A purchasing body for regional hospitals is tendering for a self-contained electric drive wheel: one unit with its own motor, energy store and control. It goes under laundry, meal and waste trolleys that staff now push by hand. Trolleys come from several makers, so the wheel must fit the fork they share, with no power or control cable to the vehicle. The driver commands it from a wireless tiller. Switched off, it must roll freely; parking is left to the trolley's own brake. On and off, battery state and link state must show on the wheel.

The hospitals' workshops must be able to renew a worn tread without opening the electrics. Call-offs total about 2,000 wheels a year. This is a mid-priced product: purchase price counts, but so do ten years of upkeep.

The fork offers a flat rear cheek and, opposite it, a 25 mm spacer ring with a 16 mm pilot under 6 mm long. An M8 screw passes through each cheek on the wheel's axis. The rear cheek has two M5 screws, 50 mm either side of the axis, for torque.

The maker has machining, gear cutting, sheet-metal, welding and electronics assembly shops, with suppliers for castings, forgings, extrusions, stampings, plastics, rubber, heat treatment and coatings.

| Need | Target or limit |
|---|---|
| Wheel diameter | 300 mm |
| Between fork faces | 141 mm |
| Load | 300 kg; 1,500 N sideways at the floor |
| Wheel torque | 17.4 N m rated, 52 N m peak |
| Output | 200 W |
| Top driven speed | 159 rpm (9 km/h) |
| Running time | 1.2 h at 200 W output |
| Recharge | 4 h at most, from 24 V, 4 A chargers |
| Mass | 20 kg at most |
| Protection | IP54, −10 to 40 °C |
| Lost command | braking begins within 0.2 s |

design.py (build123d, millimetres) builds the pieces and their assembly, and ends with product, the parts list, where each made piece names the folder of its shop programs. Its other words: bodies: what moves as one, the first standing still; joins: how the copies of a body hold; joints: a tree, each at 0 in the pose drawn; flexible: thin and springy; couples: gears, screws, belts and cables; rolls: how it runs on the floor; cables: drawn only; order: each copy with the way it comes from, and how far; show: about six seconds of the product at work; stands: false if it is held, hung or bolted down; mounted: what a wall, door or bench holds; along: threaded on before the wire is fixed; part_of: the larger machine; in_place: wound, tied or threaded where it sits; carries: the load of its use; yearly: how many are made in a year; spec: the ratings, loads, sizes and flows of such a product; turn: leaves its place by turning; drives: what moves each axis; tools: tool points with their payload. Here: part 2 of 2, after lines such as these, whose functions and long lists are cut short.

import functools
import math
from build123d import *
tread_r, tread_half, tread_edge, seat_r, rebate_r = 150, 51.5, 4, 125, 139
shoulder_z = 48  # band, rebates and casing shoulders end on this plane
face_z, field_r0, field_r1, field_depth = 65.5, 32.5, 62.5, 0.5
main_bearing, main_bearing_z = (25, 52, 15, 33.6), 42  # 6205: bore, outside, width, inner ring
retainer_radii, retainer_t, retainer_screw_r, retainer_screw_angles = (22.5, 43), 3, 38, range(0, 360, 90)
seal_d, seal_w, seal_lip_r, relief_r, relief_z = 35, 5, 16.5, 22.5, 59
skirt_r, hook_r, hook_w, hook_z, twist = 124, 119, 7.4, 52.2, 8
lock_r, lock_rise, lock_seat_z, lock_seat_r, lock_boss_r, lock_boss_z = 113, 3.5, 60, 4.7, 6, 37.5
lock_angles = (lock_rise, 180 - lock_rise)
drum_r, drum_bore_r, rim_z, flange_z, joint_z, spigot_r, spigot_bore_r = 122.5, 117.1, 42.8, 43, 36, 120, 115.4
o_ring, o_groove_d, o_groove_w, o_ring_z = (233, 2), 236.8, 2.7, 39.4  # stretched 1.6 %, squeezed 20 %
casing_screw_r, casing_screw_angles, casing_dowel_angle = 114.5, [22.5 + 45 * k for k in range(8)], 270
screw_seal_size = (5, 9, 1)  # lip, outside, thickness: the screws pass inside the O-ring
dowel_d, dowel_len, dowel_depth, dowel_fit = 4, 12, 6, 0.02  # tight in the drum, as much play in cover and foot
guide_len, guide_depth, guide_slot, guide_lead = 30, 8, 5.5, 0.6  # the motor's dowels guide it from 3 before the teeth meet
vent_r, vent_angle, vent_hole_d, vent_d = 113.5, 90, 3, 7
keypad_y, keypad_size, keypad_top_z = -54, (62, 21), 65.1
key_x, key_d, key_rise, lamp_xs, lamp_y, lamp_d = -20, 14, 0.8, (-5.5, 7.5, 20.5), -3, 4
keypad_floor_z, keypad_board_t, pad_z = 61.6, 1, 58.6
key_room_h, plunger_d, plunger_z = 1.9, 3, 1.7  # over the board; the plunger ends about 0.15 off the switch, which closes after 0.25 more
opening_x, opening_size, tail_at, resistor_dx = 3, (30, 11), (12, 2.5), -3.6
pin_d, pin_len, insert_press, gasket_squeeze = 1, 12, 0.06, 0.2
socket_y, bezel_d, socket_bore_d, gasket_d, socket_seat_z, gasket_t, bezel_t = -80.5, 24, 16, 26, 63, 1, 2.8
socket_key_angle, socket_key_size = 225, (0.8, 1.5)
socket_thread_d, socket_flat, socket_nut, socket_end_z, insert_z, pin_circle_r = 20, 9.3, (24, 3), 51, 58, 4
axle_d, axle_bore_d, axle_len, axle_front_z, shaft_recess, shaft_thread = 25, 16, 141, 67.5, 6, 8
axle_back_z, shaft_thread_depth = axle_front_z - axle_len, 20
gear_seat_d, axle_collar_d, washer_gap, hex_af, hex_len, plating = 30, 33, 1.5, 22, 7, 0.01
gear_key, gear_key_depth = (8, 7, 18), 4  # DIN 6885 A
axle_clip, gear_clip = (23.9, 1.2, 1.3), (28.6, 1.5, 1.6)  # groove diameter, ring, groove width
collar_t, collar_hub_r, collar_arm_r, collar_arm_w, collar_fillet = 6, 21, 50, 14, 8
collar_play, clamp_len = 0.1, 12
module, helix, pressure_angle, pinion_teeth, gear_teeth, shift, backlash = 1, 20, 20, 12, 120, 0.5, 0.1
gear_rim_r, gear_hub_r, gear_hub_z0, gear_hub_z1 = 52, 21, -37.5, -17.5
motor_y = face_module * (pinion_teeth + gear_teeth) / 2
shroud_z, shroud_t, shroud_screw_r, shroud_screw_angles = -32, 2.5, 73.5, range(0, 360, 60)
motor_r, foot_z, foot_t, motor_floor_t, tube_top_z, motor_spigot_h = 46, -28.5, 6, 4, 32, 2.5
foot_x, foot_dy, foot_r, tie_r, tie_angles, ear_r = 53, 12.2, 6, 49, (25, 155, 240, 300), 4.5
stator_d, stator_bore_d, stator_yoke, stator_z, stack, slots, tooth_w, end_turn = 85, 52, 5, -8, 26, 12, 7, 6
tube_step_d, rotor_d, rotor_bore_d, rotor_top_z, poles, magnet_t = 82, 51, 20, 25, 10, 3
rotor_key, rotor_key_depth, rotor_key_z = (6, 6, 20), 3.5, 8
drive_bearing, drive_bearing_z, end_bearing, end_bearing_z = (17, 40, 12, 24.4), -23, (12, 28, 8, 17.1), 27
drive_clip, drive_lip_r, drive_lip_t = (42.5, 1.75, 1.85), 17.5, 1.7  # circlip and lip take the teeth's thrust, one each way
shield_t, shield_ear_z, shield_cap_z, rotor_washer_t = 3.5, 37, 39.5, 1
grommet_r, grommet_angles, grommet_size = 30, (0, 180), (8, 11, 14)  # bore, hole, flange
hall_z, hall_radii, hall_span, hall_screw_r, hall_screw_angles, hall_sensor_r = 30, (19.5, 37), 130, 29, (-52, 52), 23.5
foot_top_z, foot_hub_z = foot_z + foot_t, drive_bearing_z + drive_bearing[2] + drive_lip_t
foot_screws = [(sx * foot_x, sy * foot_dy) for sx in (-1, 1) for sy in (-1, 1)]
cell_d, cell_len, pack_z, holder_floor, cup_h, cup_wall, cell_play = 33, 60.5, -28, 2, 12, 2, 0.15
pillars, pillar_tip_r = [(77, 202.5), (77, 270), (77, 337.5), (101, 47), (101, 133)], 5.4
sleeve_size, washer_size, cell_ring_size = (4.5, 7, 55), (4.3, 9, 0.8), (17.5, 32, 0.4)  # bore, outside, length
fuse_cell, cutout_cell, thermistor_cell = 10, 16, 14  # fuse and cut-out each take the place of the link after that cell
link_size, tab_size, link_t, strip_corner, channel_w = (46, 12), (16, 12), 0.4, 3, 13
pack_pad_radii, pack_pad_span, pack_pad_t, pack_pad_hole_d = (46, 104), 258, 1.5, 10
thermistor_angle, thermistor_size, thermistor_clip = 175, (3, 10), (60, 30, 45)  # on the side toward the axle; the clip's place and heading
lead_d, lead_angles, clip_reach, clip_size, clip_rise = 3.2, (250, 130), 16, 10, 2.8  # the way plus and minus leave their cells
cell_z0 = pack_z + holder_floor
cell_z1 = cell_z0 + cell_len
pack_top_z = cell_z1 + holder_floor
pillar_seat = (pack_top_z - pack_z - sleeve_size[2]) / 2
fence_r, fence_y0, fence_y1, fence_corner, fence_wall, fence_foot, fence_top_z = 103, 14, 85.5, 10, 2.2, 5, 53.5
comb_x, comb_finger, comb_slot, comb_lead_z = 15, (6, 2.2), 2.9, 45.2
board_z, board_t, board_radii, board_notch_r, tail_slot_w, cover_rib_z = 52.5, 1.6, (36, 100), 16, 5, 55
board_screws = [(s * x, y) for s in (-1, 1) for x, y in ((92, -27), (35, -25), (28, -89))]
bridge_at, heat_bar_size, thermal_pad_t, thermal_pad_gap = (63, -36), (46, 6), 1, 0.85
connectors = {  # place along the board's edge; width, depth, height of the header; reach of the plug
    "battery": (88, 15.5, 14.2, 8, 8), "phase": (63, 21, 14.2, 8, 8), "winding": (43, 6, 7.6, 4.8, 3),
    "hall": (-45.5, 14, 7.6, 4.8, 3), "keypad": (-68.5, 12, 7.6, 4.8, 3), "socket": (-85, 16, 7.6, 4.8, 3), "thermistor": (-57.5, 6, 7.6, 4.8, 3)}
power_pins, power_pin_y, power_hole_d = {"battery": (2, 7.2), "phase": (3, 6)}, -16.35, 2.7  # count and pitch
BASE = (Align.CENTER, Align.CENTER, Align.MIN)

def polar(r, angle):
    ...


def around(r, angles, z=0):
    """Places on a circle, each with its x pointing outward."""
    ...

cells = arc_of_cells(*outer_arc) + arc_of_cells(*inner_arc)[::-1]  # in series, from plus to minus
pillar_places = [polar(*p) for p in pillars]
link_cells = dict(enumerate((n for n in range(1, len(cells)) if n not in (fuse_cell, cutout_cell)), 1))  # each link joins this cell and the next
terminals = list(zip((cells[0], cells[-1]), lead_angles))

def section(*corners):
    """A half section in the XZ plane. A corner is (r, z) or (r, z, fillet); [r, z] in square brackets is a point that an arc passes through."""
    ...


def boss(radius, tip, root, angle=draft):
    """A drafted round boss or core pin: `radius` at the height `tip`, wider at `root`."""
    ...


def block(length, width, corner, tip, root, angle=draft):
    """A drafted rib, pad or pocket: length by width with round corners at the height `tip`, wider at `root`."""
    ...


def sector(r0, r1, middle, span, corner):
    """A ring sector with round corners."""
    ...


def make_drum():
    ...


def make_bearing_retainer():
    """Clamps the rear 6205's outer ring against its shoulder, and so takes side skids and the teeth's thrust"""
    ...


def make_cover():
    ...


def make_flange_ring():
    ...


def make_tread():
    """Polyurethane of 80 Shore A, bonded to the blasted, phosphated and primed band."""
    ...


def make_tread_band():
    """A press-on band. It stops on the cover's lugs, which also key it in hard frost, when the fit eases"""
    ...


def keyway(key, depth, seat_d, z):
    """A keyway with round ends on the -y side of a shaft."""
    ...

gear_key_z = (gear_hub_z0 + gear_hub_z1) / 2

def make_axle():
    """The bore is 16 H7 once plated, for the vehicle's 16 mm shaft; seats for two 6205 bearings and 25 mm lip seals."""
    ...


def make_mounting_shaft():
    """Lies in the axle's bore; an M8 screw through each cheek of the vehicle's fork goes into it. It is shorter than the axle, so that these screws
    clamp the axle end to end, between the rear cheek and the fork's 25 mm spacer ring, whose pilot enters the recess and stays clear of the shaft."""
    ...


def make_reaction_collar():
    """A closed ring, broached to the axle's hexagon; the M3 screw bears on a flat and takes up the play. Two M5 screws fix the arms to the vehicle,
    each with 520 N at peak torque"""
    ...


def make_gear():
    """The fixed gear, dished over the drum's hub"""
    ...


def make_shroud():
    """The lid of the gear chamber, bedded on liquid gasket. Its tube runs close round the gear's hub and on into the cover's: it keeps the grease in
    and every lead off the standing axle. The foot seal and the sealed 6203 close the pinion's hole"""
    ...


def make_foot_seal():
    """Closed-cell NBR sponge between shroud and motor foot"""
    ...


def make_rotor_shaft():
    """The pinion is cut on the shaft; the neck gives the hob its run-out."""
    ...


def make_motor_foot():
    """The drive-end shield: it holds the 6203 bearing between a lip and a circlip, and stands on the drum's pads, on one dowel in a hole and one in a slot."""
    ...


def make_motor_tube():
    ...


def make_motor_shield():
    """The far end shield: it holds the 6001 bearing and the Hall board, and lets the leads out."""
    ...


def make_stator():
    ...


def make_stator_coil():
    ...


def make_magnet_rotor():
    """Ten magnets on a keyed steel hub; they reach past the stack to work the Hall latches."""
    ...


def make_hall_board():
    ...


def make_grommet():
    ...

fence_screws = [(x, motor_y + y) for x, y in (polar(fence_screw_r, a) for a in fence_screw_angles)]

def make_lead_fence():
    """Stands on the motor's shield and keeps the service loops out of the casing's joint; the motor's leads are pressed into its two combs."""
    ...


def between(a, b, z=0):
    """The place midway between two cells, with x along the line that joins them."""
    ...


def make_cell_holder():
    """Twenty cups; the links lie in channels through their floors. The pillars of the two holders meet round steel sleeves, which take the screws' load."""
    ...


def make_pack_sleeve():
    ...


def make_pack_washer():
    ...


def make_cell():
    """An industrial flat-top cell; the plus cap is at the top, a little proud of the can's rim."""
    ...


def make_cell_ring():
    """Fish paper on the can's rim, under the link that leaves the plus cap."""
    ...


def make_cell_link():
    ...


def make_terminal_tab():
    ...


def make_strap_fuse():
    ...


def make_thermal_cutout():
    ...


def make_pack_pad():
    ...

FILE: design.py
def make_lead_clip():
    """A self-adhesive saddle that takes the pull of a service loop off the lead's root."""
    with BuildPart() as clip:
        Box(clip_size, clip_size, 1, align=BASE)
        with BuildSketch(Plane.YZ):
            Rectangle(lead_d + 2.4, clip_rise + lead_d / 2 + 0.6, align=(Align.CENTER, Align.MIN))
            with Locations((0, clip_rise)):
                Circle(lead_d / 2, mode=Mode.SUBTRACT)
                Rectangle(0.75 * lead_d, lead_d, align=(Align.CENTER, Align.MIN), mode=Mode.SUBTRACT)
        extrude(amount=clip_size / 4, both=True)
    return clip.part


def make_thermistor():
    with BuildPart() as bead:
        Box(thermistor_size[0], thermistor_size[0] + 1, thermistor_size[1])
        fillet(bead.edges().filter_by(Axis.X), 1)
    return bead.part


# ---------------------------------------------------------------- controller, keypad and socket

tail_slot = (-tail_at[0], keypad_y + tail_at[1])


def make_controller_board():
    """A half ring round the cover's hub, notched for the socket; the keypad's tail slides into a slot from that notch"""
    with BuildPart() as board:
        with BuildSketch() as outline:
            add(sector(*board_radii, 270, 180, 2))
            with Locations((0, socket_y)):
                Circle(board_notch_r, mode=Mode.SUBTRACT)
                Rectangle(2 * board_notch_r, board_radii[1], align=(Align.CENTER, Align.MAX), mode=Mode.SUBTRACT)
            with Locations(tail_slot):
                Circle(tail_slot_w / 2, mode=Mode.SUBTRACT)
                Rectangle(tail_slot_w, tail_slot[1] - socket_y, align=(Align.CENTER, Align.MAX), mode=Mode.SUBTRACT)
            fillet(outline.vertices().sort_by_distance((0, socket_y + board_notch_r, 0))[0], 1)
            with Locations(board_screws):
                Circle(3.2 / 2, mode=Mode.SUBTRACT)
            for name, (count, pitch) in power_pins.items():
                with Locations((connectors[name][0], power_pin_y)), GridLocations(pitch, 0, count, 1):
                    Circle(power_hole_d / 2, mode=Mode.SUBTRACT)
        extrude(amount=board_t, dir=(0, 0, 1))
    return board.part


def thermal_pad_blank():
    with BuildSketch() as blank:
        RectangleRounded(heat_bar_size[0], heat_bar_size[1] + 2, 1.5)
    return blank.sketch


def make_thermal_pad():
    with BuildPart() as pad:
        extrude(thermal_pad_blank(), thermal_pad_t)
    return pad.part


def plug_nose(name, grip=0):
    """The keyed nose of a plug: two corners are cut off, so that it goes in one way only."""
    _, w, depth, h, _ = connectors[name]
    with BuildPart() as nose:
        with BuildSketch(Plane.XZ):
            with Locations((0, h / 2)):
                outline = Rectangle(w - 1.6 + grip, h - 1.6 + grip)
            chamfer(outline.vertices().group_by(Axis.X)[0], h / 6)
        extrude(amount=0.6 * depth)
    return nose.part


def header(name):
    _, w, depth, h, _ = connectors[name]
    with BuildPart() as shell:
        Box(w, depth, h, align=(Align.CENTER, Align.MAX, Align.MIN))
        add(plug_nose(name), mode=Mode.SUBTRACT)
        if name in power_pins:
            count, pitch = power_pins[name]
            leg = power_hole_d - 0.3
            with Locations((0, power_pin_y)), GridLocations(pitch, 0, count, 1):
                with Locations((0, 0, -board_t - 1)):
                    Cylinder(leg / 2, board_t + 1 + h / 2, align=BASE)
                with Locations((0, -leg / 2 - 0.1, h / 2)):
                    Box(leg + 0.2, leg - power_pin_y - depth, leg, align=(Align.CENTER, Align.MIN, Align.CENTER))
    return shell.part


def plug(name):
    _, w, _, h, reach = connectors[name]
    with BuildPart() as body:
        Box(w, reach, h, align=(Align.CENTER, Align.MIN, Align.MIN))
        chamfer(body.edges().filter_by(Axis.Y), 0.6)
        add(plug_nose(name, insert_press))
    return body.part


def make_battery_header():
    return header("battery")


def make_battery_plug():
    return plug("battery")


def make_phase_header():
    return header("phase")


def make_phase_plug():
    return plug("phase")


def make_winding_header():
    return header("winding")


def make_winding_plug():
    return plug("winding")


def make_thermistor_header():
    return header("thermistor")


def make_thermistor_plug():
    return plug("thermistor")


def make_hall_header():
    return header("hall")


def make_hall_plug():
    return plug("hall")


def make_keypad_header():
    return header("keypad")


def make_keypad_plug():
    return plug("keypad")


def make_socket_header():
    return header("socket")


def make_socket_plug():
    return plug("socket")


def make_keypad_board():
    """Carries the switch and the three lamps"""
    with BuildPart() as board:
        with BuildSketch():
            SlotOverall(*keypad_size)
        extrude(amount=keypad_board_t)
    return board.part


keypad_t = keypad_top_z - keypad_floor_z - keypad_board_t


def make_keypad():
    """A translucent mat with the raised power key and three lamp windows."""
    with BuildPart() as keypad:
        with BuildSketch():
            SlotOverall(*keypad_size)
        extrude(amount=keypad_t)
        fillet(keypad.edges().group_by(Axis.Z)[-1], 0.3)
        with Locations((key_x, 0)):
            add(dome(key_d / 2, keypad_t, key_rise))
        with Locations([(x, lamp_y) for x in lamp_xs]):
            add(dome(lamp_d / 2, keypad_t, 0.4))
        # the switch's room with the key's plunger, and rooms for the lamps, their resistors and the tail's solder joints
        with Locations((key_x, 0)):
            add(boss(key_d / 2 - 1.2, key_room_h, 0, 5), mode=Mode.SUBTRACT)
            add(boss(plunger_d / 2, plunger_z, keypad_t, 5))
        with Locations([(x, lamp_y) for x in lamp_xs]):
            add(boss(lamp_d / 2 + 0.2, 1.4, 0, 5), mode=Mode.SUBTRACT)
            with Locations((resistor_dx + 0.5, 0)):
                add(block(4.4, 2.2, 0.5, 1, 0, 5), mode=Mode.SUBTRACT)
        with Locations(tail_at):
            add(block(11, 3, 1, 1.2, 0, 5), mode=Mode.SUBTRACT)
    return keypad.part


def dome(r, z, rise):
    with BuildPart() as cap:
        revolve(section((0, z), (r, z), (r - rise, z + rise, rise), (0, z + rise)), Axis.Z)
    return cap.part


bezel_z = socket_seat_z + gasket_t - gasket_squeeze
pin_places = [Pos(0, 0, socket_end_z), *around(pin_circle_r, range(30, 390, 60), socket_end_z)]


def make_socket_shell():
    r, bore, top = socket_thread_d / 2, socket_bore_d / 2, bezel_z + bezel_t
    with BuildPart() as shell:
        revolve(section((bore, socket_end_z), (r, socket_end_z), (r, bezel_z), (bezel_d / 2, bezel_z), (bezel_d / 2, top, 2), (bore, top, 0.6)), Axis.Z)
        with Locations(around(bore, [socket_key_angle], bezel_z)):
            Box(2 * socket_key_size[0], socket_key_size[1], bezel_t - 0.6, align=BASE)
        with Locations((0, -socket_flat, socket_end_z)):
            Box(socket_thread_d, 2, bezel_z - socket_end_z, align=(Align.CENTER, Align.MAX, Align.MIN), mode=Mode.SUBTRACT)
    return shell.part


def make_socket_insert():
    with BuildPart() as insert:
        bore = (socket_bore_d + insert_press) / 2
        revolve(section((0, socket_end_z), (bore, socket_end_z), (bore, bezel_z - 0.5), (bore - 0.8, bezel_z - 0.5), (bore - 0.8, insert_z), (0, insert_z)), Axis.Z)
        with Locations(pin_places):
            Cylinder((pin_d - insert_press) / 2, pin_len, align=BASE, mode=Mode.SUBTRACT)
    return insert.part


def make_socket_pin():
    with BuildPart() as pin:
        Cylinder(pin_d / 2, pin_len, align=BASE)
        fillet(pin.edges().sort_by(Axis.Z)[-1], 0.4)
    return pin.part


def make_socket_gasket():
    return flat_ring(socket_thread_d, gasket_d, gasket_t)


def make_socket_nut():
    with BuildPart() as nut:
        with BuildSketch():
            RegularPolygon(socket_nut[0] / 2, 6, major_radius=False)
            Circle(socket_thread_d / 2, mode=Mode.SUBTRACT)
        extrude(amount=socket_nut[1])
    return nut.part


def make_vent():
    with BuildPart() as vent:
        Cylinder(vent_d / 2 - 0.2, 0.3, align=BASE)
    return vent.part


# ---------------------------------------------------------------- standard parts

def flat_ring(bore, outside, width):
    with BuildPart() as ring:
        Cylinder(outside / 2, width, align=BASE)
        Cylinder(bore / 2, width, align=BASE, mode=Mode.SUBTRACT)
    return ring.part


def inner_ring(bearing):
    return flat_ring(bearing[0], bearing[3], bearing[2])


def outer_ring(bearing):
    r0, r1, w = bearing[3] / 2 + 0.1, bearing[1] / 2, bearing[2]
    with BuildPart() as ring:
        revolve(section((r0, 0), (r1 - 0.3, 0), (r1, 0.3), (r1, w - 0.3), (r1 - 0.3, w), (r0, w)), Axis.Z)
    return ring.part


def make_main_bearing_inner():
    return inner_ring(main_bearing)


def make_main_bearing_outer():
    return outer_ring(main_bearing)


def make_drive_bearing_inner():
    return inner_ring(drive_bearing)


def make_drive_bearing_outer():
    return outer_ring(drive_bearing)


def make_end_bearing_inner():
    return inner_ring(end_bearing)


def make_end_bearing_outer():
    return outer_ring(end_bearing)


def make_main_wave_washer():
    return flat_ring(26, 31, washer_gap)


def make_rotor_wave_washer():
    return flat_ring(21, 27, rotor_washer_t)


def make_lip_seal():
    r0, r1 = axle_d / 2, seal_d / 2
    with BuildPart() as seal:
        revolve(section((r1 - 1.4, 0), (r1, 0), (r1, seal_w, 0.4), (r1 - 2, seal_w), (r1 - 2.5, seal_w - 0.6), (r1 - 3.5, seal_w - 0.6), (r0 + 0.1, seal_w), (r0 + 0.1, seal_w - 0.6),
                        (r0 + 0.7, seal_w - 1.6), (r0, 1.2), (r0 + 0.8, 0.5), (r0 + 2, 0.5), (r0 + 2, seal_w - 1.8), (r1 - 1.4, seal_w - 1.8)), Axis.Z)
    return seal.part


def make_o_ring():
    with BuildPart() as ring:
        Torus((o_groove_d + o_ring[1]) / 2, o_ring[1] / 2)
    return ring.part


def circlip(groove_d, thickness, width, side):
    """DIN 471 (side +1, on a shaft) or DIN 472 (side -1, in a bore), as it sits in its groove."""
    r = groove_d / 2
    with BuildPart() as clip:
        with BuildSketch():
            with Locations((0, -side * width / 5)):
                Circle(r + side * width * 0.8)
            Circle(r, mode=Mode.SUBTRACT) if side > 0 else Circle(r)
            if side < 0:
                with Locations((0, width / 5)):
                    Circle(r - width * 0.8, mode=Mode.SUBTRACT)
            eyes = around(r + side * (width * 0.6 + 0.3), (90 - 170 / r, 90 + 170 / r))
            with Locations(eyes):
                Circle(width * 0.6)
                Circle(1, mode=Mode.SUBTRACT)
            Rectangle(1.5, groove_d, align=(Align.CENTER, Align.MIN), mode=Mode.SUBTRACT)
        extrude(amount=thickness)
    return clip.part


def make_axle_circlip():
    return circlip(*axle_clip[:2], 3, 1)


def make_gear_circlip():
    return circlip(*gear_clip[:2], 3.5, 1)


def make_drive_circlip():
    return circlip(*drive_clip[:2], 3.9, -1)


def make_screw_seal():
    return flat_ring(*screw_seal_size)


def make_gear_key():
    return keyway(gear_key, gear_key_depth, gear_seat_d, gear_key_z)


def make_rotor_key():
    return keyway(rotor_key, rotor_key_depth, rotor_bore_d, rotor_key_z)


def dowel_pin(length):
    with BuildPart() as pin:
        Cylinder(dowel_d / 2, length, align=BASE)
        chamfer(pin.edges().filter_by(GeomType.CIRCLE), 0.4)
    return pin.part


def make_dowel():
    return dowel_pin(dowel_len)


def make_guide_dowel():
    return dowel_pin(guide_len)


def screw(d, length, head, key, key_depth, top):
    """A screw whose head has the given half section; a hexagon socket of `key`, or a cross recess."""
    c = 0.12 * d
    with BuildPart() as body:
        revolve(section((0, -length), (d / 2 - c, -length), (d / 2, c - length), *head, (0, top)), Axis.Z)
        with BuildSketch(Plane.XY.offset(top)):
            if key:
                RegularPolygon(key / 2, 6, major_radius=False)
            else:
                Rectangle(d, d / 5)
                Rectangle(d / 5, d)
        extrude(amount=-key_depth, mode=Mode.SUBTRACT)
    return body.part


def cap_screw(d, length):
    """ISO 4762"""
    head_d, key = {3: (5.5, 2.5), 4: (7, 3), 5: (8.5, 4)}[d]
    return screw(d, length, [(d / 2, 0), (head_d / 2, 0), (head_d / 2, 0.9 * d), (head_d / 2 - 0.08 * d, d)], key, 0.55 * d, d)


def pan_screw(length):
    """ISO 7045 M3"""
    return screw(3, length, [(1.5, 0), (2.8, 0), (2.8, 1.1), (1.6, 2.4)], 0, 1.4, 2.4)


def make_lock_screw():
    return cap_screw(5, 16)


def make_motor_screw():
    return cap_screw(4, 16)


def make_casing_screw():
    return cap_screw(5, 20)


def make_long_screw():
    return cap_screw(4, 65)


def make_clamp_screw():
    return cap_screw(3, clamp_len)


def make_shroud_screw():
    return screw(3, 10, [(1.5, -1.86), (3.36, 0)], 2, 1.3, 0)


def make_board_screw():
    return pan_screw(8)


def make_hall_screw():
    return pan_screw(6)


if __name__ == "__main__":
    hub, over = Location((0, 0, tread_r), (90, 0, 0)), Rot(0, 180, 0)
    sides = [hub * over, hub]  # rear, keypad side
    motor = hub * Pos(0, motor_y)
    on_board = hub * Pos(0, 0, board_z) * over
    edge = {name: on_board * Pos(c[0], 0, board_t) for name, c in connectors.items()}
    socket = hub * Pos(0, socket_y)
    cell_mid = (cell_z0 + cell_z1) / 2
    cell_places = [hub * Location((*p, cell_mid), (0, 180 * (k % 2), 0)) for k, p in enumerate(cells)]
    after_cell = {n: hub * between(a, b, cell_z0 - link_t if n % 2 else cell_z1) for n, (a, b) in enumerate(zip(cells, cells[1:]), 1)}
    thermistor_at = Pos(*cells[thermistor_cell - 1], cell_mid) * around(cell_d / 2 + thermistor_size[0] / 2, [thermistor_angle])[0]
    clip_places = [*(Pos(*p) * around(clip_reach, [angle])[0] for p, angle in terminals), Location((*thermistor_clip[:2], 0), (0, 0, thermistor_clip[2]))]
    washer_z = pack_top_z - pillar_seat

    axle, mounting_shaft, reaction_collar, clamp_screw = make_axle(), make_mounting_shaft(), make_reaction_collar(), make_clamp_screw()
    gear, gear_key_, gear_circlip, axle_circlip, bearing_retainer = make_gear(), make_gear_key(), make_gear_circlip(), make_axle_circlip(), make_bearing_retainer()
    main_bearing_inner, main_bearing_outer, main_wave_washer, lip_seal = make_main_bearing_inner(), make_main_bearing_outer(), make_main_wave_washer(), make_lip_seal()
    drum, cover, o_ring_, casing_screw, dowel, vent = make_drum(), make_cover(), make_o_ring(), make_casing_screw(), make_dowel(), make_vent()
    screw_seal, drive_circlip, lead_clip, lead_fence = make_screw_seal(), make_drive_circlip(), make_lead_clip(), make_lead_fence()
    guide_dowel, foot_seal, winding_header, winding_plug = make_guide_dowel(), make_foot_seal(), make_winding_header(), make_winding_plug()
    pack_sleeve, pack_washer, cell_ring, thermal_cutout = make_pack_sleeve(), make_pack_washer(), make_cell_ring(), make_thermal_cutout()
    flange_ring, lock_screw, tread, tread_band = make_flange_ring(), make_lock_screw(), make_tread(), make_tread_band()
    shroud, shroud_screw, motor_screw, long_screw = make_shroud(), make_shroud_screw(), make_motor_screw(), make_long_screw()
    motor_foot, motor_tube, motor_shield, stator, stator_coil = make_motor_foot(), make_motor_tube(), make_motor_shield(), make_stator(), make_stator_coil()
    rotor_shaft, magnet_rotor, rotor_key_, rotor_wave_washer = make_rotor_shaft(), make_magnet_rotor(), make_rotor_key(), make_rotor_wave_washer()
    drive_bearing_inner, drive_bearing_outer = make_drive_bearing_inner(), make_drive_bearing_outer()
    end_bearing_inner, end_bearing_outer = make_end_bearing_inner(), make_end_bearing_outer()
    hall_board, hall_screw, grommet = make_hall_board(), make_hall_screw(), make_grommet()
    cell_holder, cell, cell_link, terminal_tab = make_cell_holder(), make_cell(), make_cell_link(), make_terminal_tab()
    strap_fuse, pack_pad, thermistor = make_strap_fuse(), make_pack_pad(), make_thermistor()
    controller_board, board_screw, thermal_pad, keypad_board, keypad = make_controller_board(), make_board_screw(), make_thermal_pad(), make_keypad_board(), make_keypad()
    battery_header, battery_plug, phase_header, phase_plug = make_battery_header(), make_battery_plug(), make_phase_header(), make_phase_plug()
    thermistor_header, thermistor_plug, hall_header, hall_plug = make_thermistor_header(), make_thermistor_plug(), make_hall_header(), make_hall_plug()
    keypad_header, keypad_plug, socket_header, socket_plug = make_keypad_header(), make_keypad_plug(), make_socket_header(), make_socket_plug()
    socket_shell, socket_insert, socket_pin, socket_gasket, socket_nut_ = make_socket_shell(), make_socket_insert(), make_socket_pin(), make_socket_gasket(), make_socket_nut()

    assembly = Compound(children=[
        hub * axle,  # Axle-1
        hub * mounting_shaft,  # Mounting shaft-1
        hub * Pos(0, 0, axle_back_z) * reaction_collar,  # Reaction collar-1
        hub * Location((0, hex_af / 2 + clamp_len, axle_back_z + collar_t / 2), (-90, 0, 0)) * clamp_screw,  # Clamp screw-1
        hub * gear,  # Gear-1
        hub * gear_key_,  # Gear key-1
        hub * Pos(0, 0, gear_hub_z1) * gear_circlip,  # Gear circlip-1
        sides[0] * Pos(0, 0, main_bearing_z + main_bearing[2]) * axle_circlip,  # Axle circlip-1
        hub * Pos(0, 0, -main_bearing_z) * bearing_retainer,  # Bearing retainer-1
        *[side * Pos(0, 0, main_bearing_z) * main_bearing_inner for side in sides],  # Main bearing inner
        *[side * Pos(0, 0, main_bearing_z) * main_bearing_outer for side in sides],  # Main bearing outer
        hub * Pos(0, 0, main_bearing_z - washer_gap) * main_wave_washer,  # Main wave washer-1
        *[side * Pos(0, 0, face_z - seal_w) * lip_seal for side in sides],  # Lip seal
        hub * drum,  # Drum-1
        hub * cover,  # Cover-1
        hub * Pos(0, 0, o_ring_z) * o_ring_,  # O ring-1
        *[hub * place * screw_seal for place in around(casing_screw_r, casing_screw_angles, shoulder_z)],  # Screw seal
        *[hub * place * casing_screw for place in around(casing_screw_r, casing_screw_angles, shoulder_z + screw_seal_size[2])],  # Casing screw
        hub * around(casing_screw_r, [casing_dowel_angle], joint_z - dowel_depth)[0] * dowel,  # Dowel-1
        *[motor * place * guide_dowel for place in around(foot_x, (0, 180), foot_z - guide_depth)],  # Guide dowel
        hub * around(vent_r, [vent_angle], shoulder_z)[0] * vent,  # Vent-1
        *[side * flange_ring for side in sides],  # Flange ring
        *[side * place * lock_screw for side in sides for place in around(lock_r, lock_angles, lock_seat_z)],  # Lock screw
        hub * tread,  # Tread-1
        hub * tread_band,  # Tread band-1
        hub * shroud,  # Shroud-1
        *[hub * place * shroud_screw for place in around(shroud_screw_r, shroud_screw_angles, shroud_z + shroud_t) + around(retainer_screw_r, retainer_screw_angles, retainer_t - main_bearing_z)],  # Shroud screw
        motor * Pos(0, 0, shroud_z + shroud_t) * foot_seal,  # Foot seal-1
        motor * motor_foot,  # Motor foot-1
        *[motor * Pos(x, y, foot_top_z) * motor_screw for x, y in foot_screws],  # Motor screw
        motor * motor_tube,  # Motor tube-1
        motor * motor_shield,  # Motor shield-1
        *[place * long_screw for place in [motor * p for p in around(tie_r, tie_angles, shield_ear_z)] + [hub * Pos(*p, washer_z + washer_size[2]) for p in pillar_places]],  # Long screw
        motor * stator,  # Stator-1
        *[motor * Rot(0, 0, k * 360 / slots) * stator_coil for k in range(slots)],  # Stator coil
        motor * rotor_shaft,  # Rotor shaft-1
        motor * magnet_rotor,  # Magnet rotor-1
        motor * rotor_key_,  # Rotor key-1
        motor * Pos(0, 0, drive_bearing_z) * drive_bearing_inner,  # Drive bearing inner-1
        motor * Pos(0, 0, drive_bearing_z) * drive_bearing_outer,  # Drive bearing outer-1
        motor * Pos(0, 0, drive_bearing_z - drive_clip[1]) * drive_circlip,  # Drive circlip-1
        motor * Pos(0, 0, end_bearing_z) * end_bearing_inner,  # End bearing inner-1
        motor * Pos(0, 0, end_bearing_z) * end_bearing_outer,  # End bearing outer-1
        motor * Pos(0, 0, end_bearing_z + end_bearing[2]) * rotor_wave_washer,  # Rotor wave washer-1
        motor * Pos(0, 0, hall_z) * over * hall_board,  # Hall board-1
        *[motor * place * over * hall_screw for place in around(hall_screw_r, hall_screw_angles, hall_z - board_t)],  # Hall screw
        *[motor * place * grommet for place in around(grommet_r, grommet_angles)],  # Grommet
        hub * lead_fence,  # Lead fence-1
        hub * Pos(0, 0, pack_z) * cell_holder,  # Cell holder-1
        hub * Pos(0, 0, pack_top_z) * over * cell_holder,  # Cell holder-2
        *[hub * Pos(*p, pack_z + pillar_seat) * pack_sleeve for p in pillar_places],  # Pack sleeve
        *[hub * Pos(*p, washer_z) * pack_washer for p in pillar_places],  # Pack washer
        *[place * cell for place in cell_places],  # Cell
        *[place * Pos(0, 0, cell_len / 2 - cell_ring_size[2]) * cell_ring for place in cell_places],  # Cell ring
        *[after_cell[n] * cell_link for n in link_cells.values()],  # Cell link
        after_cell[fuse_cell] * strap_fuse,  # Strap fuse-1
        after_cell[cutout_cell] * thermal_cutout,  # Thermal cutout-1
        *[hub * Pos(*p, cell_z1) * Rot(between(cells[0], cells[-1]).orientation) * terminal_tab for p in (cells[0], cells[-1])],  # Terminal tab
        *[hub * Pos(0, 0, z) * pack_pad for z in (pack_z - pack_pad_t, pack_top_z)],  # Pack pad
        *[hub * Pos(0, 0, pack_top_z + pack_pad_t) * place * lead_clip for place in clip_places],  # Lead clip
        hub * thermistor_at * thermistor,  # Thermistor-1
        on_board * controller_board,  # Controller board-1
        *[place * board_screw for place in [on_board * Pos(*p, board_t) for p in board_screws] + [hub * Pos(*p, shield_cap_z + fence_wall) for p in fence_screws]],  # Board screw
        on_board * Pos(*bridge_at, -thermal_pad_t) * thermal_pad,  # Thermal pad-1
        edge["battery"] * battery_header,  # Battery header-1
        edge["battery"] * battery_plug,  # Battery plug-1
        edge["phase"] * phase_header,  # Phase header-1
        edge["phase"] * phase_plug,  # Phase plug-1
        edge["winding"] * winding_header,  # Winding header-1
        edge["winding"] * winding_plug,  # Winding plug-1
        edge["thermistor"] * thermistor_header,  # Thermistor header-1
        edge["thermistor"] * thermistor_plug,  # Thermistor plug-1
        edge["hall"] * hall_header,  # Hall header-1
        edge["hall"] * hall_plug,  # Hall plug-1
        edge["keypad"] * keypad_header,  # Keypad header-1
        edge["keypad"] * keypad_plug,  # Keypad plug-1
        edge["socket"] * socket_header,  # Socket header-1
        edge["socket"] * socket_plug,  # Socket plug-1
        hub * Pos(0, keypad_y, keypad_floor_z) * keypad_board,  # Keypad board-1
        hub * Pos(0, keypad_y, keypad_floor_z + keypad_board_t) * keypad,  # Keypad-1
        socket * socket_shell,  # Socket shell-1
        socket * socket_insert,  # Socket insert-1
        *[socket * place * socket_pin for place in pin_places],  # Socket pin
        socket * Pos(0, 0, socket_seat_z) * socket_gasket,  # Socket gasket-1
        socket * Pos(0, 0, pad_z - socket_nut[1]) * socket_nut_,  # Socket nut-1
    ])


def world(x, y, z):
    """A point of the hub's frame, in the product's."""
    return [x, -z, tread_r + y]


def copies(name, *numbers):
    return [f"{name}-{n}" for n in numbers]


def lead(d, colour, *stations):
    """A cable that turns with the casing, through (place, heading) pairs in the hub's frame."""
    return {"d": d, "finish": f"{colour} plastic", "through": [["wheel", world(*p), [w[0], -w[2], w[1]]] for p, w in stations]}


def plug_back(name, across=0):
    """Where a lead enters its plug."""
    x, _, _, h, reach = connectors[name]
    return (across - x, reach, board_z - board_t - h / 2), (0, -1, 0)


def from_terminal(cell, angle):
    """A battery lead from its tab, up through the pad and along its clip."""
    way, z = polar(1, angle), pack_top_z + pack_pad_t + clip_rise
    return [((cell[0] + way[0] * s, cell[1] + way[1] * s, height), (*way, slope))
            for s, height, slope in ((-2.5, cell_z1 + link_t, 1.2), (clip_reach - clip_size / 2, z, 0), (clip_reach + clip_size / 4, z, 0))]


def from_thermistor():
    """The pack thermistor's lead, up past the holder's cup and through its clip."""
    (x, y), (clip_x, clip_y, angle), z = cells[thermistor_cell - 1], thermistor_clip, pack_top_z + pack_pad_t + clip_rise
    out, way = polar(1, thermistor_angle), polar(1, angle)
    rising = ((1.5, (cell_z0 + cell_z1 + thermistor_size[1]) / 2), (4.5, 23), (4.5, 29))
    return [*(((x + out[0] * (cell_d / 2 + gap), y + out[1] * (cell_d / 2 + gap), height), (0, 0, 1)) for gap, height in rising), ((42, 9, z), (0.45, 0.9, 0)),
            *(((clip_x + way[0] * s, clip_y + way[1] * s, z), (*way, 0)) for s in (-clip_size / 4, clip_size / 4))]


def from_motor(side, offset, start_z, z):
    """A lead up through the grommet on that side, through the comb at height z, and round into its service loop."""
    x, y, half = side * grommet_r + offset[0], motor_y + offset[1], comb_finger[0] / 2
    return [((x, y, start_z), (0, 0, 1)), ((x, y, tube_top_z + shield_t), (0, 0, 1)), *(((side * (comb_x + s), motor_y, z), (-side, 0, 0)) for s in (half, -half)),
            ((side * 2, 60, z), (0, -1, 0)), ((side * 12, 50, z), (side, 0, 0)), ((side * 42, 55, z), (side, 0, 0))]


FRONT, BACK, UP, DOWN = [0, -1, 0], [0, 1, 0], [0, 0, 1], [0, 0, -1]
silver, steel = "#dcd7d3 paint", "steel"
socket_name = "panel socket, 7 pins, push-pull, IP67, M20 x 1, 30 V 5 A"
stator_name = "frameless brushless motor stator 85 x 26, 24 V 230 W, 2 N m at 1,100 rpm, 6 N m peak, wound for 95 rpm/V, with thermistor"
connector_names = {"battery": "XT60, 60 A", "phase": "MR60, 60 A", "winding": "JST PH 2-way", "hall": "JST PH 6-way", "keypad": "JST PH 5-way", "socket": "JST PH 7-way", "thermistor": "JST PH 2-way"}
rear_links, front_links = ([n for n, first in link_cells.items() if first % 2 == odd] for odd in (1, 0))
straps = {**{f"Cell link-{n}": first for n, first in link_cells.items()}, "Strap fuse-1": fuse_cell, "Thermal cutout-1": cutout_cell}
cell_numbers, winding_top_z = range(1, len(cells) + 1), stator_z + stack + end_turn
all_rings, all_sleeves, all_washers = copies("Cell ring", *cell_numbers), *(copies(name, *range(1, len(pillars) + 1)) for name in ("Pack sleeve", "Pack washer"))
all_cells, all_coils, all_pins = copies("Cell", *cell_numbers), copies("Stator coil", *range(1, slots + 1)), copies("Socket pin", *range(1, 8))
axis_at, motor_at = world(0, 0, 0), world(0, motor_y, 0)

product = {
    "name": "Self-contained electric drive wheel, 300 mm",
    "yearly": 2000,
    "pieces": {
        "Axle": {"folder": "axle", "material": "alloy steel 42CrMo4", "finish": "nickel"},
        "Mounting shaft": {"folder": "mounting_shaft", "material": "alloy steel 42CrMo4", "finish": "nickel"},
        "Reaction collar": {"folder": "reaction_collar", "material": "structural steel S355", "finish": "zinc steel"},
        "Bearing retainer": {"folder": "bearing_retainer", "material": "mild steel S235", "finish": "zinc steel"},
        "Gear": {"folder": "gear", "material": "case-hardening steel 16MnCr5", "finish": steel},
        "Drum": {"folder": "drum", "material": "aluminium A380", "finish": silver},
        "Cover": {"folder": "cover", "material": "aluminium A380", "finish": silver},
        "Flange ring": {"folder": "flange_ring", "material": "aluminium A380", "finish": silver},
        "Tread": {"folder": "tread", "material": "rubber", "finish": "#e39a2b plastic"},
        "Tread band": {"folder": "tread_band", "material": "structural steel S355", "finish": "blackened steel"},
        "Shroud": {"folder": "shroud", "material": "PA6-GF30", "finish": "black plastic"},
        "Foot seal": {"folder": "foot_seal", "material": "foam", "finish": "dark grey plastic"},
        "Lead fence": {"folder": "lead_fence", "material": "PA6-GF30", "finish": "black plastic"},
        "Motor foot": {"folder": "motor_foot", "material": "aluminium A380", "finish": "aluminium"},
        "Motor tube": {"folder": "motor_tube", "material": "aluminium 6061-T6", "finish": "aluminium"},
        "Motor shield": {"folder": "motor_shield", "material": "aluminium A380", "finish": "aluminium"},
        "Rotor shaft": {"folder": "rotor_shaft", "material": "case-hardening steel 16MnCr5", "finish": steel},
        "Cell holder": {"folder": "cell_holder", "material": "PC-ABS V0", "finish": "black plastic"},
        "Cell link": {"folder": "cell_link", "material": "steel DC01", "finish": "nickel"},
        "Terminal tab": {"folder": "terminal_tab", "material": "steel DC01", "finish": "nickel"},
        "Pack pad": {"folder": "pack_pad", "material": "foam", "finish": "dark grey plastic"},
        "Thermal pad": {"folder": "thermal_pad", "material": "silicone", "finish": "#d98c9c plastic"},
        "Keypad": {"folder": "keypad", "material": "silicone", "finish": "#aee6f7 plastic"},
        "Controller board": {"folder": "controller_board", "material": "FR4", "finish": "green plastic"},
        "Hall board": {"folder": "hall_board", "material": "FR4", "finish": "green plastic"},
        "Keypad board": {"folder": "keypad_board", "material": "FR4", "finish": "green plastic"},
        "Stator": {"bought": stator_name, "material": "steel", "finish": "dark grey paint", "grams": 420},
        "Stator coil": {"bought": stator_name, "material": "copper", "finish": "copper", "grams": 22},
        "Magnet rotor": {"bought": "frameless brushless motor rotor 51 x 33, ten NdFeB magnets", "material": "steel", "finish": "nickel", "grams": 420},
        "Cell": {"bought": "NiMH cell, size D (HR20), 33 x 60.5 at most, 1.2 V 10 Ah, sleeved, flat top for welding", "material": "steel", "finish": "#3f8f4f plastic", "grams": 175},
        "Strap fuse": {"bought": "weldable battery strap fuse 32 V 40 A", "material": "steel", "finish": "nickel", "grams": 2},
        "Thermal cutout": {"bought": "weldable bimetal cut-out strap, opens at 70 C, self-resetting, 32 V 30 A", "material": "steel", "finish": "nickel", "grams": 2},
        "Cell ring": {"bought": "self-adhesive fish-paper insulating ring 17.5 x 32 x 0.4", "material": "card", "finish": "#5b7263 plastic", "grams": 0.3},
        "Pack sleeve": {"bought": "round spacer 4.5 x 7 x 55, zinc-plated steel", "material": "steel", "finish": "zinc steel", "grams": 10},
        "Pack washer": {"bought": "ISO7089 M4"},
        "Thermistor": {"bought": "NTC thermistor 10k with leads", "material": "epoxy", "finish": "black plastic", "grams": 1},

        "Lead clip": {"bought": "self-adhesive cable clip 10 x 10, for 3.2 mm", "material": "PA6", "finish": "white plastic", "grams": 0.3},
        # All four bearings have two rubber seals (2RS) and grease for life; the 6205 have C3 clearance, for their tight seats.
        "Main bearing inner": {"bought": "BEARING 6205"},
        "Main bearing outer": {"bought": "BEARING 6205"},
        "Drive bearing inner": {"bought": "BEARING 6203"},
        "Drive bearing outer": {"bought": "BEARING 6203"},
        "End bearing inner": {"bought": "BEARING 6001"},
        "End bearing outer": {"bought": "BEARING 6001"},
        "Main wave washer": {"bought": "wave spring washer 26 x 31 x 0.35, free height 3, 100 N at 1.5", "material": "spring steel", "finish": "blackened steel", "grams": 2},
        "Rotor wave washer": {"bought": "wave spring washer 21 x 27 x 0.3, free height 2.5, 60 N at 1", "material": "spring steel", "finish": "blackened steel", "grams": 1},
        "Lip seal": {"bought": "radial shaft seal 25 x 35 x 5 with dust lip, NBR", "material": "rubber NBR", "finish": "black rubber", "grams": 5},
        "O ring": {"bought": "O-ring 233 x 2, NBR 70, drawn as stretched into its groove", "material": "rubber NBR", "finish": "black rubber", "grams": 3},
        "Screw seal": {"bought": "self-centring bonded seal M5, 5.7 x 9 x 1, steel with an NBR lip", "material": "steel", "finish": "zinc steel", "grams": 0.3},
        "Grommet": {"bought": "slit rubber grommet 8 x 11 x 3.5", "material": "rubber EPDM", "finish": "black rubber", "grams": 1},
        "Vent": {"bought": "self-adhesive membrane vent on a polyester carrier, 6.6 mm", "material": "PET", "finish": "white plastic"},
        "Axle circlip": {"bought": "circlip DIN 471 25 x 1.2", "material": "spring steel", "finish": "blackened steel", "grams": 2, "flexible": True},
        "Gear circlip": {"bought": "circlip DIN 471 30 x 1.5", "material": "spring steel", "finish": "blackened steel", "grams": 3, "flexible": True},
        "Drive circlip": {"bought": "circlip DIN 472 40 x 1.75", "material": "spring steel", "finish": "blackened steel", "grams": 5, "flexible": True},
        "Gear key": {"bought": "parallel key DIN 6885 A 8 x 7 x 18", "material": "steel C45", "finish": steel, "grams": 7},
        "Rotor key": {"bought": "parallel key DIN 6885 A 6 x 6 x 20", "material": "steel C45", "finish": steel, "grams": 5},
        "Dowel": {"bought": "ISO2338 4x12"},
        "Guide dowel": {"bought": "ISO2338 4x30"},
        # All screws are bought with a thread-locking patch.
        "Lock screw": {"bought": "ISO4762 M5x16", "finish": "zinc steel"},
        "Motor screw": {"bought": "ISO4762 M4x16"},
        "Casing screw": {"bought": "ISO4762 M5x20", "finish": "zinc steel"},
        "Long screw": {"bought": "ISO4762 M4x65"},
        "Clamp screw": {"bought": "ISO4762 M3x12 with thread lock patch, DIN 267-28", "finish": "zinc steel"},  # it bears with its tip, so only the patch keeps it tight
        "Shroud screw": {"bought": "ISO10642 M3x10"},
        "Board screw": {"bought": "ISO7045 M3x8"},
        "Hall screw": {"bought": "ISO7045 M3x6"},
        "Socket shell": {"bought": socket_name, "material": "brass", "finish": "nickel", "grams": 16,
                         "threads": [{"male": True, "d": socket_thread_d, "pitch": 1, "from": [0, 0, socket_seat_z], "to": [0, 0, socket_end_z]}]},
        "Socket insert": {"bought": socket_name, "material": "PBT-GF30", "finish": "black plastic", "grams": 2},
        "Socket pin": {"bought": socket_name, "material": "brass", "finish": "gold"},
        "Socket gasket": {"bought": "flat gasket 20 x 26 x 1, NBR", "material": "rubber NBR", "finish": "black rubber", "grams": 0.3},
        "Socket nut": {"bought": "panel nut M20 x 1", "material": "brass", "finish": "nickel", "grams": 5,
                       "threads": [{"male": False, "d": socket_thread_d, "pitch": 1, "from": [0, 0, 0], "to": [0, 0, socket_nut[1]]}]},
        **{f"{name.capitalize()} {part}": {"bought": f"{kind} {word}", "material": "PA6", "finish": "yellow plastic" if connectors[name][3] > 5 else "white plastic", "grams": 4 if connectors[name][3] > 5 else 0.5}
           for name, kind in connector_names.items() for part, word in (("header", "right-angle board header"), ("plug", "keyed cable plug"))},
    },
    "bodies": {
        "axle": ["Axle-1", "Mounting shaft-1", "Reaction collar-1", "Clamp screw-1", "Gear-1", "Gear key-1", "Gear circlip-1", "Axle circlip-1", *copies("Main bearing inner", 1, 2), "Main wave washer-1"],
        "wheel": ["Drum-1", "Cover-1", "Tread-1", "Tread band-1", *copies("Flange ring", 1, 2), *copies("Lock screw", 1, 2, 3, 4), *copies("Casing screw", *range(1, 9)), "Dowel-1",
                  *copies("Guide dowel", 1, 2), *copies("Screw seal", *range(1, 9)), *copies("Lead clip", 1, 2, 3), "Lead fence-1", "Drive circlip-1", "Foot seal-1",
                  "O ring-1", "Vent-1", "Bearing retainer-1", *copies("Main bearing outer", 1, 2), *copies("Lip seal", 1, 2), "Shroud-1", *copies("Shroud screw", *range(1, 11)),
                  "Motor foot-1", "Motor tube-1", "Motor shield-1", *copies("Motor screw", 1, 2, 3, 4), *copies("Long screw", *range(1, 10)), "Stator-1", *all_coils,
                  "Drive bearing outer-1", "End bearing outer-1", "Rotor wave washer-1", "Hall board-1", *copies("Hall screw", 1, 2), *copies("Grommet", 1, 2),
                  *copies("Cell holder", 1, 2), *all_cells, *all_rings, *all_sleeves, *all_washers, *straps, *copies("Terminal tab", 1, 2), *copies("Pack pad", 1, 2), "Thermistor-1",
                  "Controller board-1", *copies("Board screw", *range(1, 9)), "Thermal pad-1", *[f"{n.capitalize()} {part}-1" for n in connectors for part in ("header", "plug")],
                  "Keypad board-1", "Keypad-1", "Socket shell-1", "Socket insert-1", *all_pins, "Socket gasket-1", "Socket nut-1"],
        "rotor": ["Rotor shaft-1", "Magnet rotor-1", "Rotor key-1", "Drive bearing inner-1", "End bearing inner-1"],
    },
    "joins": [
        ["Axle circlip-1", "Axle-1", "snap"], ["Gear circlip-1", "Axle-1", "snap"], ["Tread band-1", "Drum-1", "press"], ["Foot seal-1", "Shroud-1", "glue"],
        ["Main bearing outer-1", "Drum-1", "press"], ["Main bearing outer-2", "Cover-1", "press"], ["Lip seal-1", "Drum-1", "press"], ["Lip seal-2", "Cover-1", "press"],
        *[[dowel_copy, "Drum-1", "press"] for dowel_copy in ("Dowel-1", *copies("Guide dowel", 1, 2))],
        ["Tread-1", "Tread band-1", "overmould"], ["Vent-1", "Cover-1", "glue"], ["Keypad board-1", "Cover-1", "glue"], ["Keypad-1", "Keypad board-1", "glue"],
        ["Drive circlip-1", "Motor foot-1", "snap"], ["Drive bearing inner-1", "Rotor shaft-1", "press"], ["End bearing inner-1", "Rotor shaft-1", "press"],
        ["Stator-1", "Motor tube-1", "glue"], ["Magnet rotor-1", "Rotor shaft-1", "glue"], *[[g, "Motor shield-1", "snap"] for g in copies("Grommet", 1, 2)],
        *[[held, "Cell holder-1", "glue"] for held in all_cells + all_sleeves], *[[held, "Cell holder-2", "glue"] for held in all_cells],
        *[[clip, "Pack pad-2", "glue"] for clip in copies("Lead clip", 1, 2, 3)],
        *[[ring, cell_copy, "glue"] for ring, cell_copy in zip(all_rings, all_cells)],
        # The tabs are resistance spot welds
        *[[strap_copy, f"Cell-{first + k}", "weld"] for strap_copy, first in straps.items() for k in (0, 1)],
        ["Terminal tab-1", "Cell-1", "weld"], ["Terminal tab-2", "Cell-20", "weld"],
        ["Pack pad-1", "Cell holder-1", "glue"], ["Pack pad-2", "Cell holder-2", "glue"], ["Thermistor-1", f"Cell-{thermistor_cell}", "glue"], ["Thermal pad-1", "Cover-1", "glue"],
        ["Socket insert-1", "Socket shell-1", "press"], *[[pin, "Socket insert-1", "press"] for pin in all_pins],
        *[[f"{n.capitalize()} header-1", "Controller board-1", "solder"] for n in connectors],
        *[[f"{n.capitalize()} plug-1", f"{n.capitalize()} header-1", "press"] for n in connectors],  # plugged, and pulled by hand
    ],
    "joints": [
        {"name": "wheel", "type": "hinge", "on": "axle", "moves": "wheel", "at": axis_at, "axis": BACK},
        {"name": "rotor", "type": "hinge", "on": "wheel", "moves": "rotor", "at": motor_at, "axis": BACK},
    ],
    "couples": [{"follows": "rotor", "drive": "wheel", "ratio": gear_teeth / pinion_teeth, "between": ["Rotor shaft-1", "Gear-1"]}],
    "drives": [{"joint": "wheel", "by": ["Stator-1", "Magnet rotor-1"], "rated": 17.4, "peak": 52, "speed": 954, "brake": False}],
    "tools": [{"on": "Axle-1", "at": axis_at, "payload_kg": 300}],
    # Rails: 24 V (20 to 30 V) from the pack through its strap fuse and its 70 C cut-out, 10 A rated and 25 A peak; 12 V 0.5 A from the step-down
    # converter, fed by pack or charger, for the gate drivers; 3.3 V 0.1 A from the regulator for microcontroller, radio, stop logic, Hall latches and lamps.
    # The key, or a charger, starts the converter; the microcontroller then holds it on until the key is pressed again.
    # Motor: six-transistor bridge, 60 A peak, on six 50 V hybrid capacitors (12 A of ripple), by three 2.5 mm2 phase leads. With the pack full, it
    # brakes on its shorted winding. Phase currents: microcontroller, by a shunt and an amplifier in each leg, 25 mV/A about 1.65 V.
    # Hall latches: microcontroller, by the screened Hall cable; it learns their angle at the first start, and by them holds the wheel to 159 rpm.
    # Winding and pack thermistors: microcontroller, each by its pair. Key and lamps: radio module, by the keypad tail.
    # Stop: radio and microcontroller each keep a 0.1 s monostable running. The tiller's stop button, a lost link, the key or a hung processor lets one
    # run out; logic gates then block the drive and turn the three low-side transistors on, so that the shorted motor brakes the wheel.
    # All cables turn with the casing, so none crosses a joint. Those from motor and battery are gripped by a comb or clip, and lie inside the fence
    # in loops that let the cover lift about 80 mm.
    "cables": [
        lead(lead_d, "red", *from_terminal(*terminals[0]), ((-76, 21, 40.8), (1, 0, 0)), ((-66, 31, 42), (0, 1, 0.2)), ((-78, 44, 46.5), (-1, 0, 0.1)),
             ((-91, 30, 47), (0, -1, 0)), plug_back("battery", -3.6)),
        lead(lead_d, "black", *from_terminal(*terminals[1]), ((-59, 59, 42), (0.25, 1, 0.2)), ((-66, 68.5, 47), (-1, 0, 0.35)), ((-78, 55, 51), (-0.35, -1, 0)), plug_back("battery", 3.6)),
        *[lead(3, colour, *from_motor(-1, polar(1.8, angle), winding_top_z, comb_lead_z + 3 * k), ((-57 - 3 * k, 36, comb_lead_z + 1.5 + 2.5 * k), (-0.15, -1, 0)), plug_back("phase", 6 - 6 * k))
          for k, (colour, angle) in enumerate((("yellow", 330), ("green", 90), ("blue", 210)))],
        lead(1.2, "white", *from_motor(-1, polar(2.9, 30), winding_top_z, comb_lead_z - 2.2), ((-50, 42, 44), (0.1, -1, 0.1)), plug_back("winding")),
        lead(3, "grey", *from_motor(1, (0, 0), hall_z, comb_lead_z), ((53, 42, 47), (0, -1, 0.1)), plug_back("hall")),
        lead(3, "white", *from_thermistor(), ((63, 52, 43), (-0.2, 1, 0.15)), ((72, 62, 46), (1, 0, 0.2)), ((82, 50, 48.5), (0, -1, 0)), ((66, 25, 49), (-0.6, -0.8, 0)), plug_back("thermistor")),
        lead(2.5, "grey", ((tail_at[0], tail_slot[1], keypad_floor_z), (0, 0, -1)), ((tail_at[0], tail_slot[1], 51), (0, 0, -1)), ((19, -46, 42.5), (0.79, 0.61, 0)),
             ((49, 2, 43.5), (0, 1, 0)), ((59, 12.5, 45), (1, 0, 0.25)), plug_back("keypad")),
        lead(3.6, "black", ((0, socket_y, socket_end_z), (0, 0, -1)), ((10, socket_y + 2, 41), (1, 0.2, 0)), ((62, 3, 41), (0, 1, 0)), ((73.5, 15, 44.5), (1, 0, 0.25)), plug_back("socket")),
    ],
    "order": [
        {"put": ["Drum-1"]},
        {"group": "axle", "steps": [
            {"put": ["Axle-1"]},
            {"put": ["Main bearing inner-1", "Main bearing outer-1"], "from": BACK, "travel": 40},
            {"put": ["Axle circlip-1"], "from": BACK, "travel": 25}]},
        {"put": ["@axle"], "from": FRONT, "travel": 130},
        {"put": ["Bearing retainer-1"], "from": FRONT, "travel": 120},
        {"put": copies("Shroud screw", 7, 8, 9, 10), "from": FRONT, "travel": 120},
        {"put": ["Gear key-1"], "path": [[0, 0, -12], [0, -110, 0]]},
        {"put": ["Gear-1"], "from": FRONT, "travel": 130},
        {"put": ["Gear circlip-1"], "from": FRONT, "travel": 95},
        {"put": ["Shroud-1"], "from": FRONT, "travel": 110},
        {"put": copies("Shroud screw", *range(1, 7)), "from": FRONT, "travel": 110},
        {"put": ["Foot seal-1", "Dowel-1", *copies("Guide dowel", 1, 2)], "from": FRONT, "travel": 110},
        {"group": "rotor", "steps": [
            {"put": ["Rotor shaft-1"]},
            {"put": ["Rotor key-1"], "from": DOWN, "travel": 12},
            {"put": ["Magnet rotor-1"], "from": FRONT, "travel": 50},
            {"put": ["End bearing inner-1", "End bearing outer-1"], "from": FRONT, "travel": 15}]},
        {"group": "stator", "steps": [
            {"put": ["Motor tube-1"]},
            {"put": ["Stator-1", *all_coils], "from": FRONT, "travel": 55}]},
        {"group": "shield", "steps": [
            {"put": ["Motor shield-1"]},
            {"put": copies("Grommet", 1, 2), "from": FRONT, "travel": 15},
            {"put": ["Hall board-1"], "from": BACK, "travel": 15},
            {"put": copies("Hall screw", 1, 2), "from": BACK, "travel": 15}]},
        # The motor is built and tested on the bench, where the 6203's inner ring is backed as the shaft is pressed in.
        {"group": "motor", "steps": [
            {"put": ["Motor foot-1"]},
            {"put": ["Drive bearing inner-1", "Drive bearing outer-1"], "from": BACK, "travel": 25},
            {"put": ["Drive circlip-1"], "from": BACK, "travel": 10},
            {"put": ["@rotor"], "from": FRONT, "travel": 50},
            {"put": ["@stator"], "from": FRONT, "travel": 65},
            {"put": ["Rotor wave washer-1"], "from": FRONT, "travel": 10},
            {"put": ["@shield"], "from": FRONT, "travel": 15},
            {"put": copies("Long screw", 1, 2, 3, 4), "from": FRONT, "travel": 75}]},
        # It slides down its two dowels, and the free rotor turns as the chamfered teeth enter.
        {"put": ["@motor"], "from": FRONT, "travel": 125},
        {"put": copies("Motor screw", 1, 2, 3, 4), "from": FRONT, "travel": 110},
        *[{"group": f"cell {n}", "steps": [{"put": [f"Cell-{n}"]}, {"put": [f"Cell ring-{n}"], "from": FRONT if n % 2 else BACK, "travel": 5}]} for n in cell_numbers],
        {"group": "battery", "steps": [
            {"put": ["Cell holder-1"]},
            {"put": all_sleeves, "from": FRONT, "travel": 40},
            {"put": [f"@cell {n}" for n in cell_numbers], "from": FRONT, "travel": 65},
            {"put": ["Cell holder-2"], "from": FRONT, "travel": 40},
            {"put": copies("Cell link", *rear_links), "from": BACK, "travel": 10},
            {"put": [*copies("Cell link", *front_links), "Strap fuse-1", "Thermal cutout-1", *copies("Terminal tab", 1, 2)], "from": FRONT, "travel": 10},
            {"put": ["Pack pad-1"], "from": BACK, "travel": 10},
            {"put": ["Pack pad-2"], "from": FRONT, "travel": 10},
            {"put": copies("Lead clip", 1, 2, 3), "from": FRONT, "travel": 10},
            {"put": ["Thermistor-1"], "from": [polar(1, thermistor_angle)[0], 0, polar(1, thermistor_angle)[1]], "travel": 20}]},
        {"put": ["@battery"], "from": FRONT, "travel": 105},
        {"put": all_washers, "from": FRONT, "travel": 40},  # captive on their screws
        {"put": copies("Long screw", 5, 6, 7, 8, 9), "from": FRONT, "travel": 105},
        {"put": ["Lead fence-1"], "from": FRONT, "travel": 35},
        {"put": copies("Board screw", 7, 8), "from": FRONT, "travel": 40},
        {"put": ["Main wave washer-1"], "from": FRONT, "travel": 35},
        {"group": "controller", "steps": [
            {"put": ["Controller board-1"]},
            {"put": [f"{n.capitalize()} header-1" for n in connectors], "from": BACK, "travel": 12}]},
        {"group": "cover", "steps": [
            {"put": ["Cover-1"]},
            {"put": ["Main bearing inner-2", "Main bearing outer-2"], "from": BACK, "travel": 30},
            {"put": ["Keypad board-1"], "from": FRONT, "travel": 10},
            {"put": ["Keypad-1"], "from": FRONT, "travel": 10},
            {"put": ["Socket gasket-1", "Vent-1"], "from": FRONT, "travel": 25},
            {"put": ["Socket shell-1", "Socket insert-1", *all_pins], "from": FRONT, "travel": 25},
            {"put": ["Socket nut-1"], "from": BACK, "travel": 30},
            {"put": ["Thermal pad-1"], "from": BACK, "travel": 25},
            {"put": ["@controller"], "from": BACK, "travel": 25},
            {"put": copies("Board screw", *range(1, 7)), "from": BACK, "travel": 30},
            # The plugs of motor and battery go in last, from the side, while a fixture holds the cover 80 mm up on a rod in the axle's bore
            {"put": [f"{n.capitalize()} plug-1" for n in connectors], "path": [[0, 0, 12], [0, 25, 0]]},
            {"put": ["O ring-1"], "from": BACK, "travel": 12}]},
        {"put": ["@cover"], "from": FRONT, "travel": 40},
        {"put": copies("Screw seal", *range(1, 9)), "from": FRONT, "travel": 25},  # captive on their screws
        {"put": copies("Casing screw", *range(1, 9)), "from": FRONT, "travel": 45},
        {"put": ["Lip seal-1"], "from": BACK, "travel": 20},
        {"put": ["Lip seal-2"], "from": FRONT, "travel": 15},
        {"group": "tyre", "steps": [
            {"put": ["Tread band-1"]},
            {"put": ["Tread-1"], "in_place": "poured"}]},
        {"put": ["@tyre"], "from": BACK, "travel": 130},
        {"put": ["Flange ring-1"], "from": BACK, "travel": 30, "turn": {"at": axis_at, "axis": BACK, "angle": twist}},
        {"put": copies("Lock screw", 1, 2), "from": BACK, "travel": 30},
        {"put": ["Flange ring-2"], "from": FRONT, "travel": 30, "turn": {"at": axis_at, "axis": FRONT, "angle": twist}},
        {"put": copies("Lock screw", 3, 4), "from": FRONT, "travel": 30},
        {"put": ["Reaction collar-1"], "from": BACK, "travel": 15},
        {"put": ["Clamp screw-1"], "from": UP, "travel": 35},
        {"put": ["Mounting shaft-1"], "from": BACK, "travel": 145},
    ],
    "rolls": {"along": [1, 0, 0], "wheels": [["wheel", "Tread-1"]], "driven_by": "wheel"},
    "show": [{"move": {"wheel": 360}, "seconds": 3}, {"light": True, "seconds": 0.5}, {"move": {"wheel": 0}, "seconds": 2.5}],
    "carries": [{"on": ["Tread-1"], "newtons": 2940, "way": UP}],
    "stands": False,
    "mounted": ["Mounting shaft-1", "Reaction collar-1"],
    "part_of": "powered trolley",
    "spec": {"size": [2 * tread_r, axle_len, 2 * tread_r], "grams": 17200,
             "volts": 24, "watts": 200, "ip": 54, "run_hours": 1.2, "mates": [["Mounting shaft-1", "M8"], ["Reaction collar-1", "M5"]],
             "loads": [{"joint": "wheel", "newton_metres": 52}, *({"on": "Tread-1", "newtons": 1500, "way": way, "at": [0, 0, 0]} for way in (BACK, FRONT))]},  # peak torque; side skids at full load
}
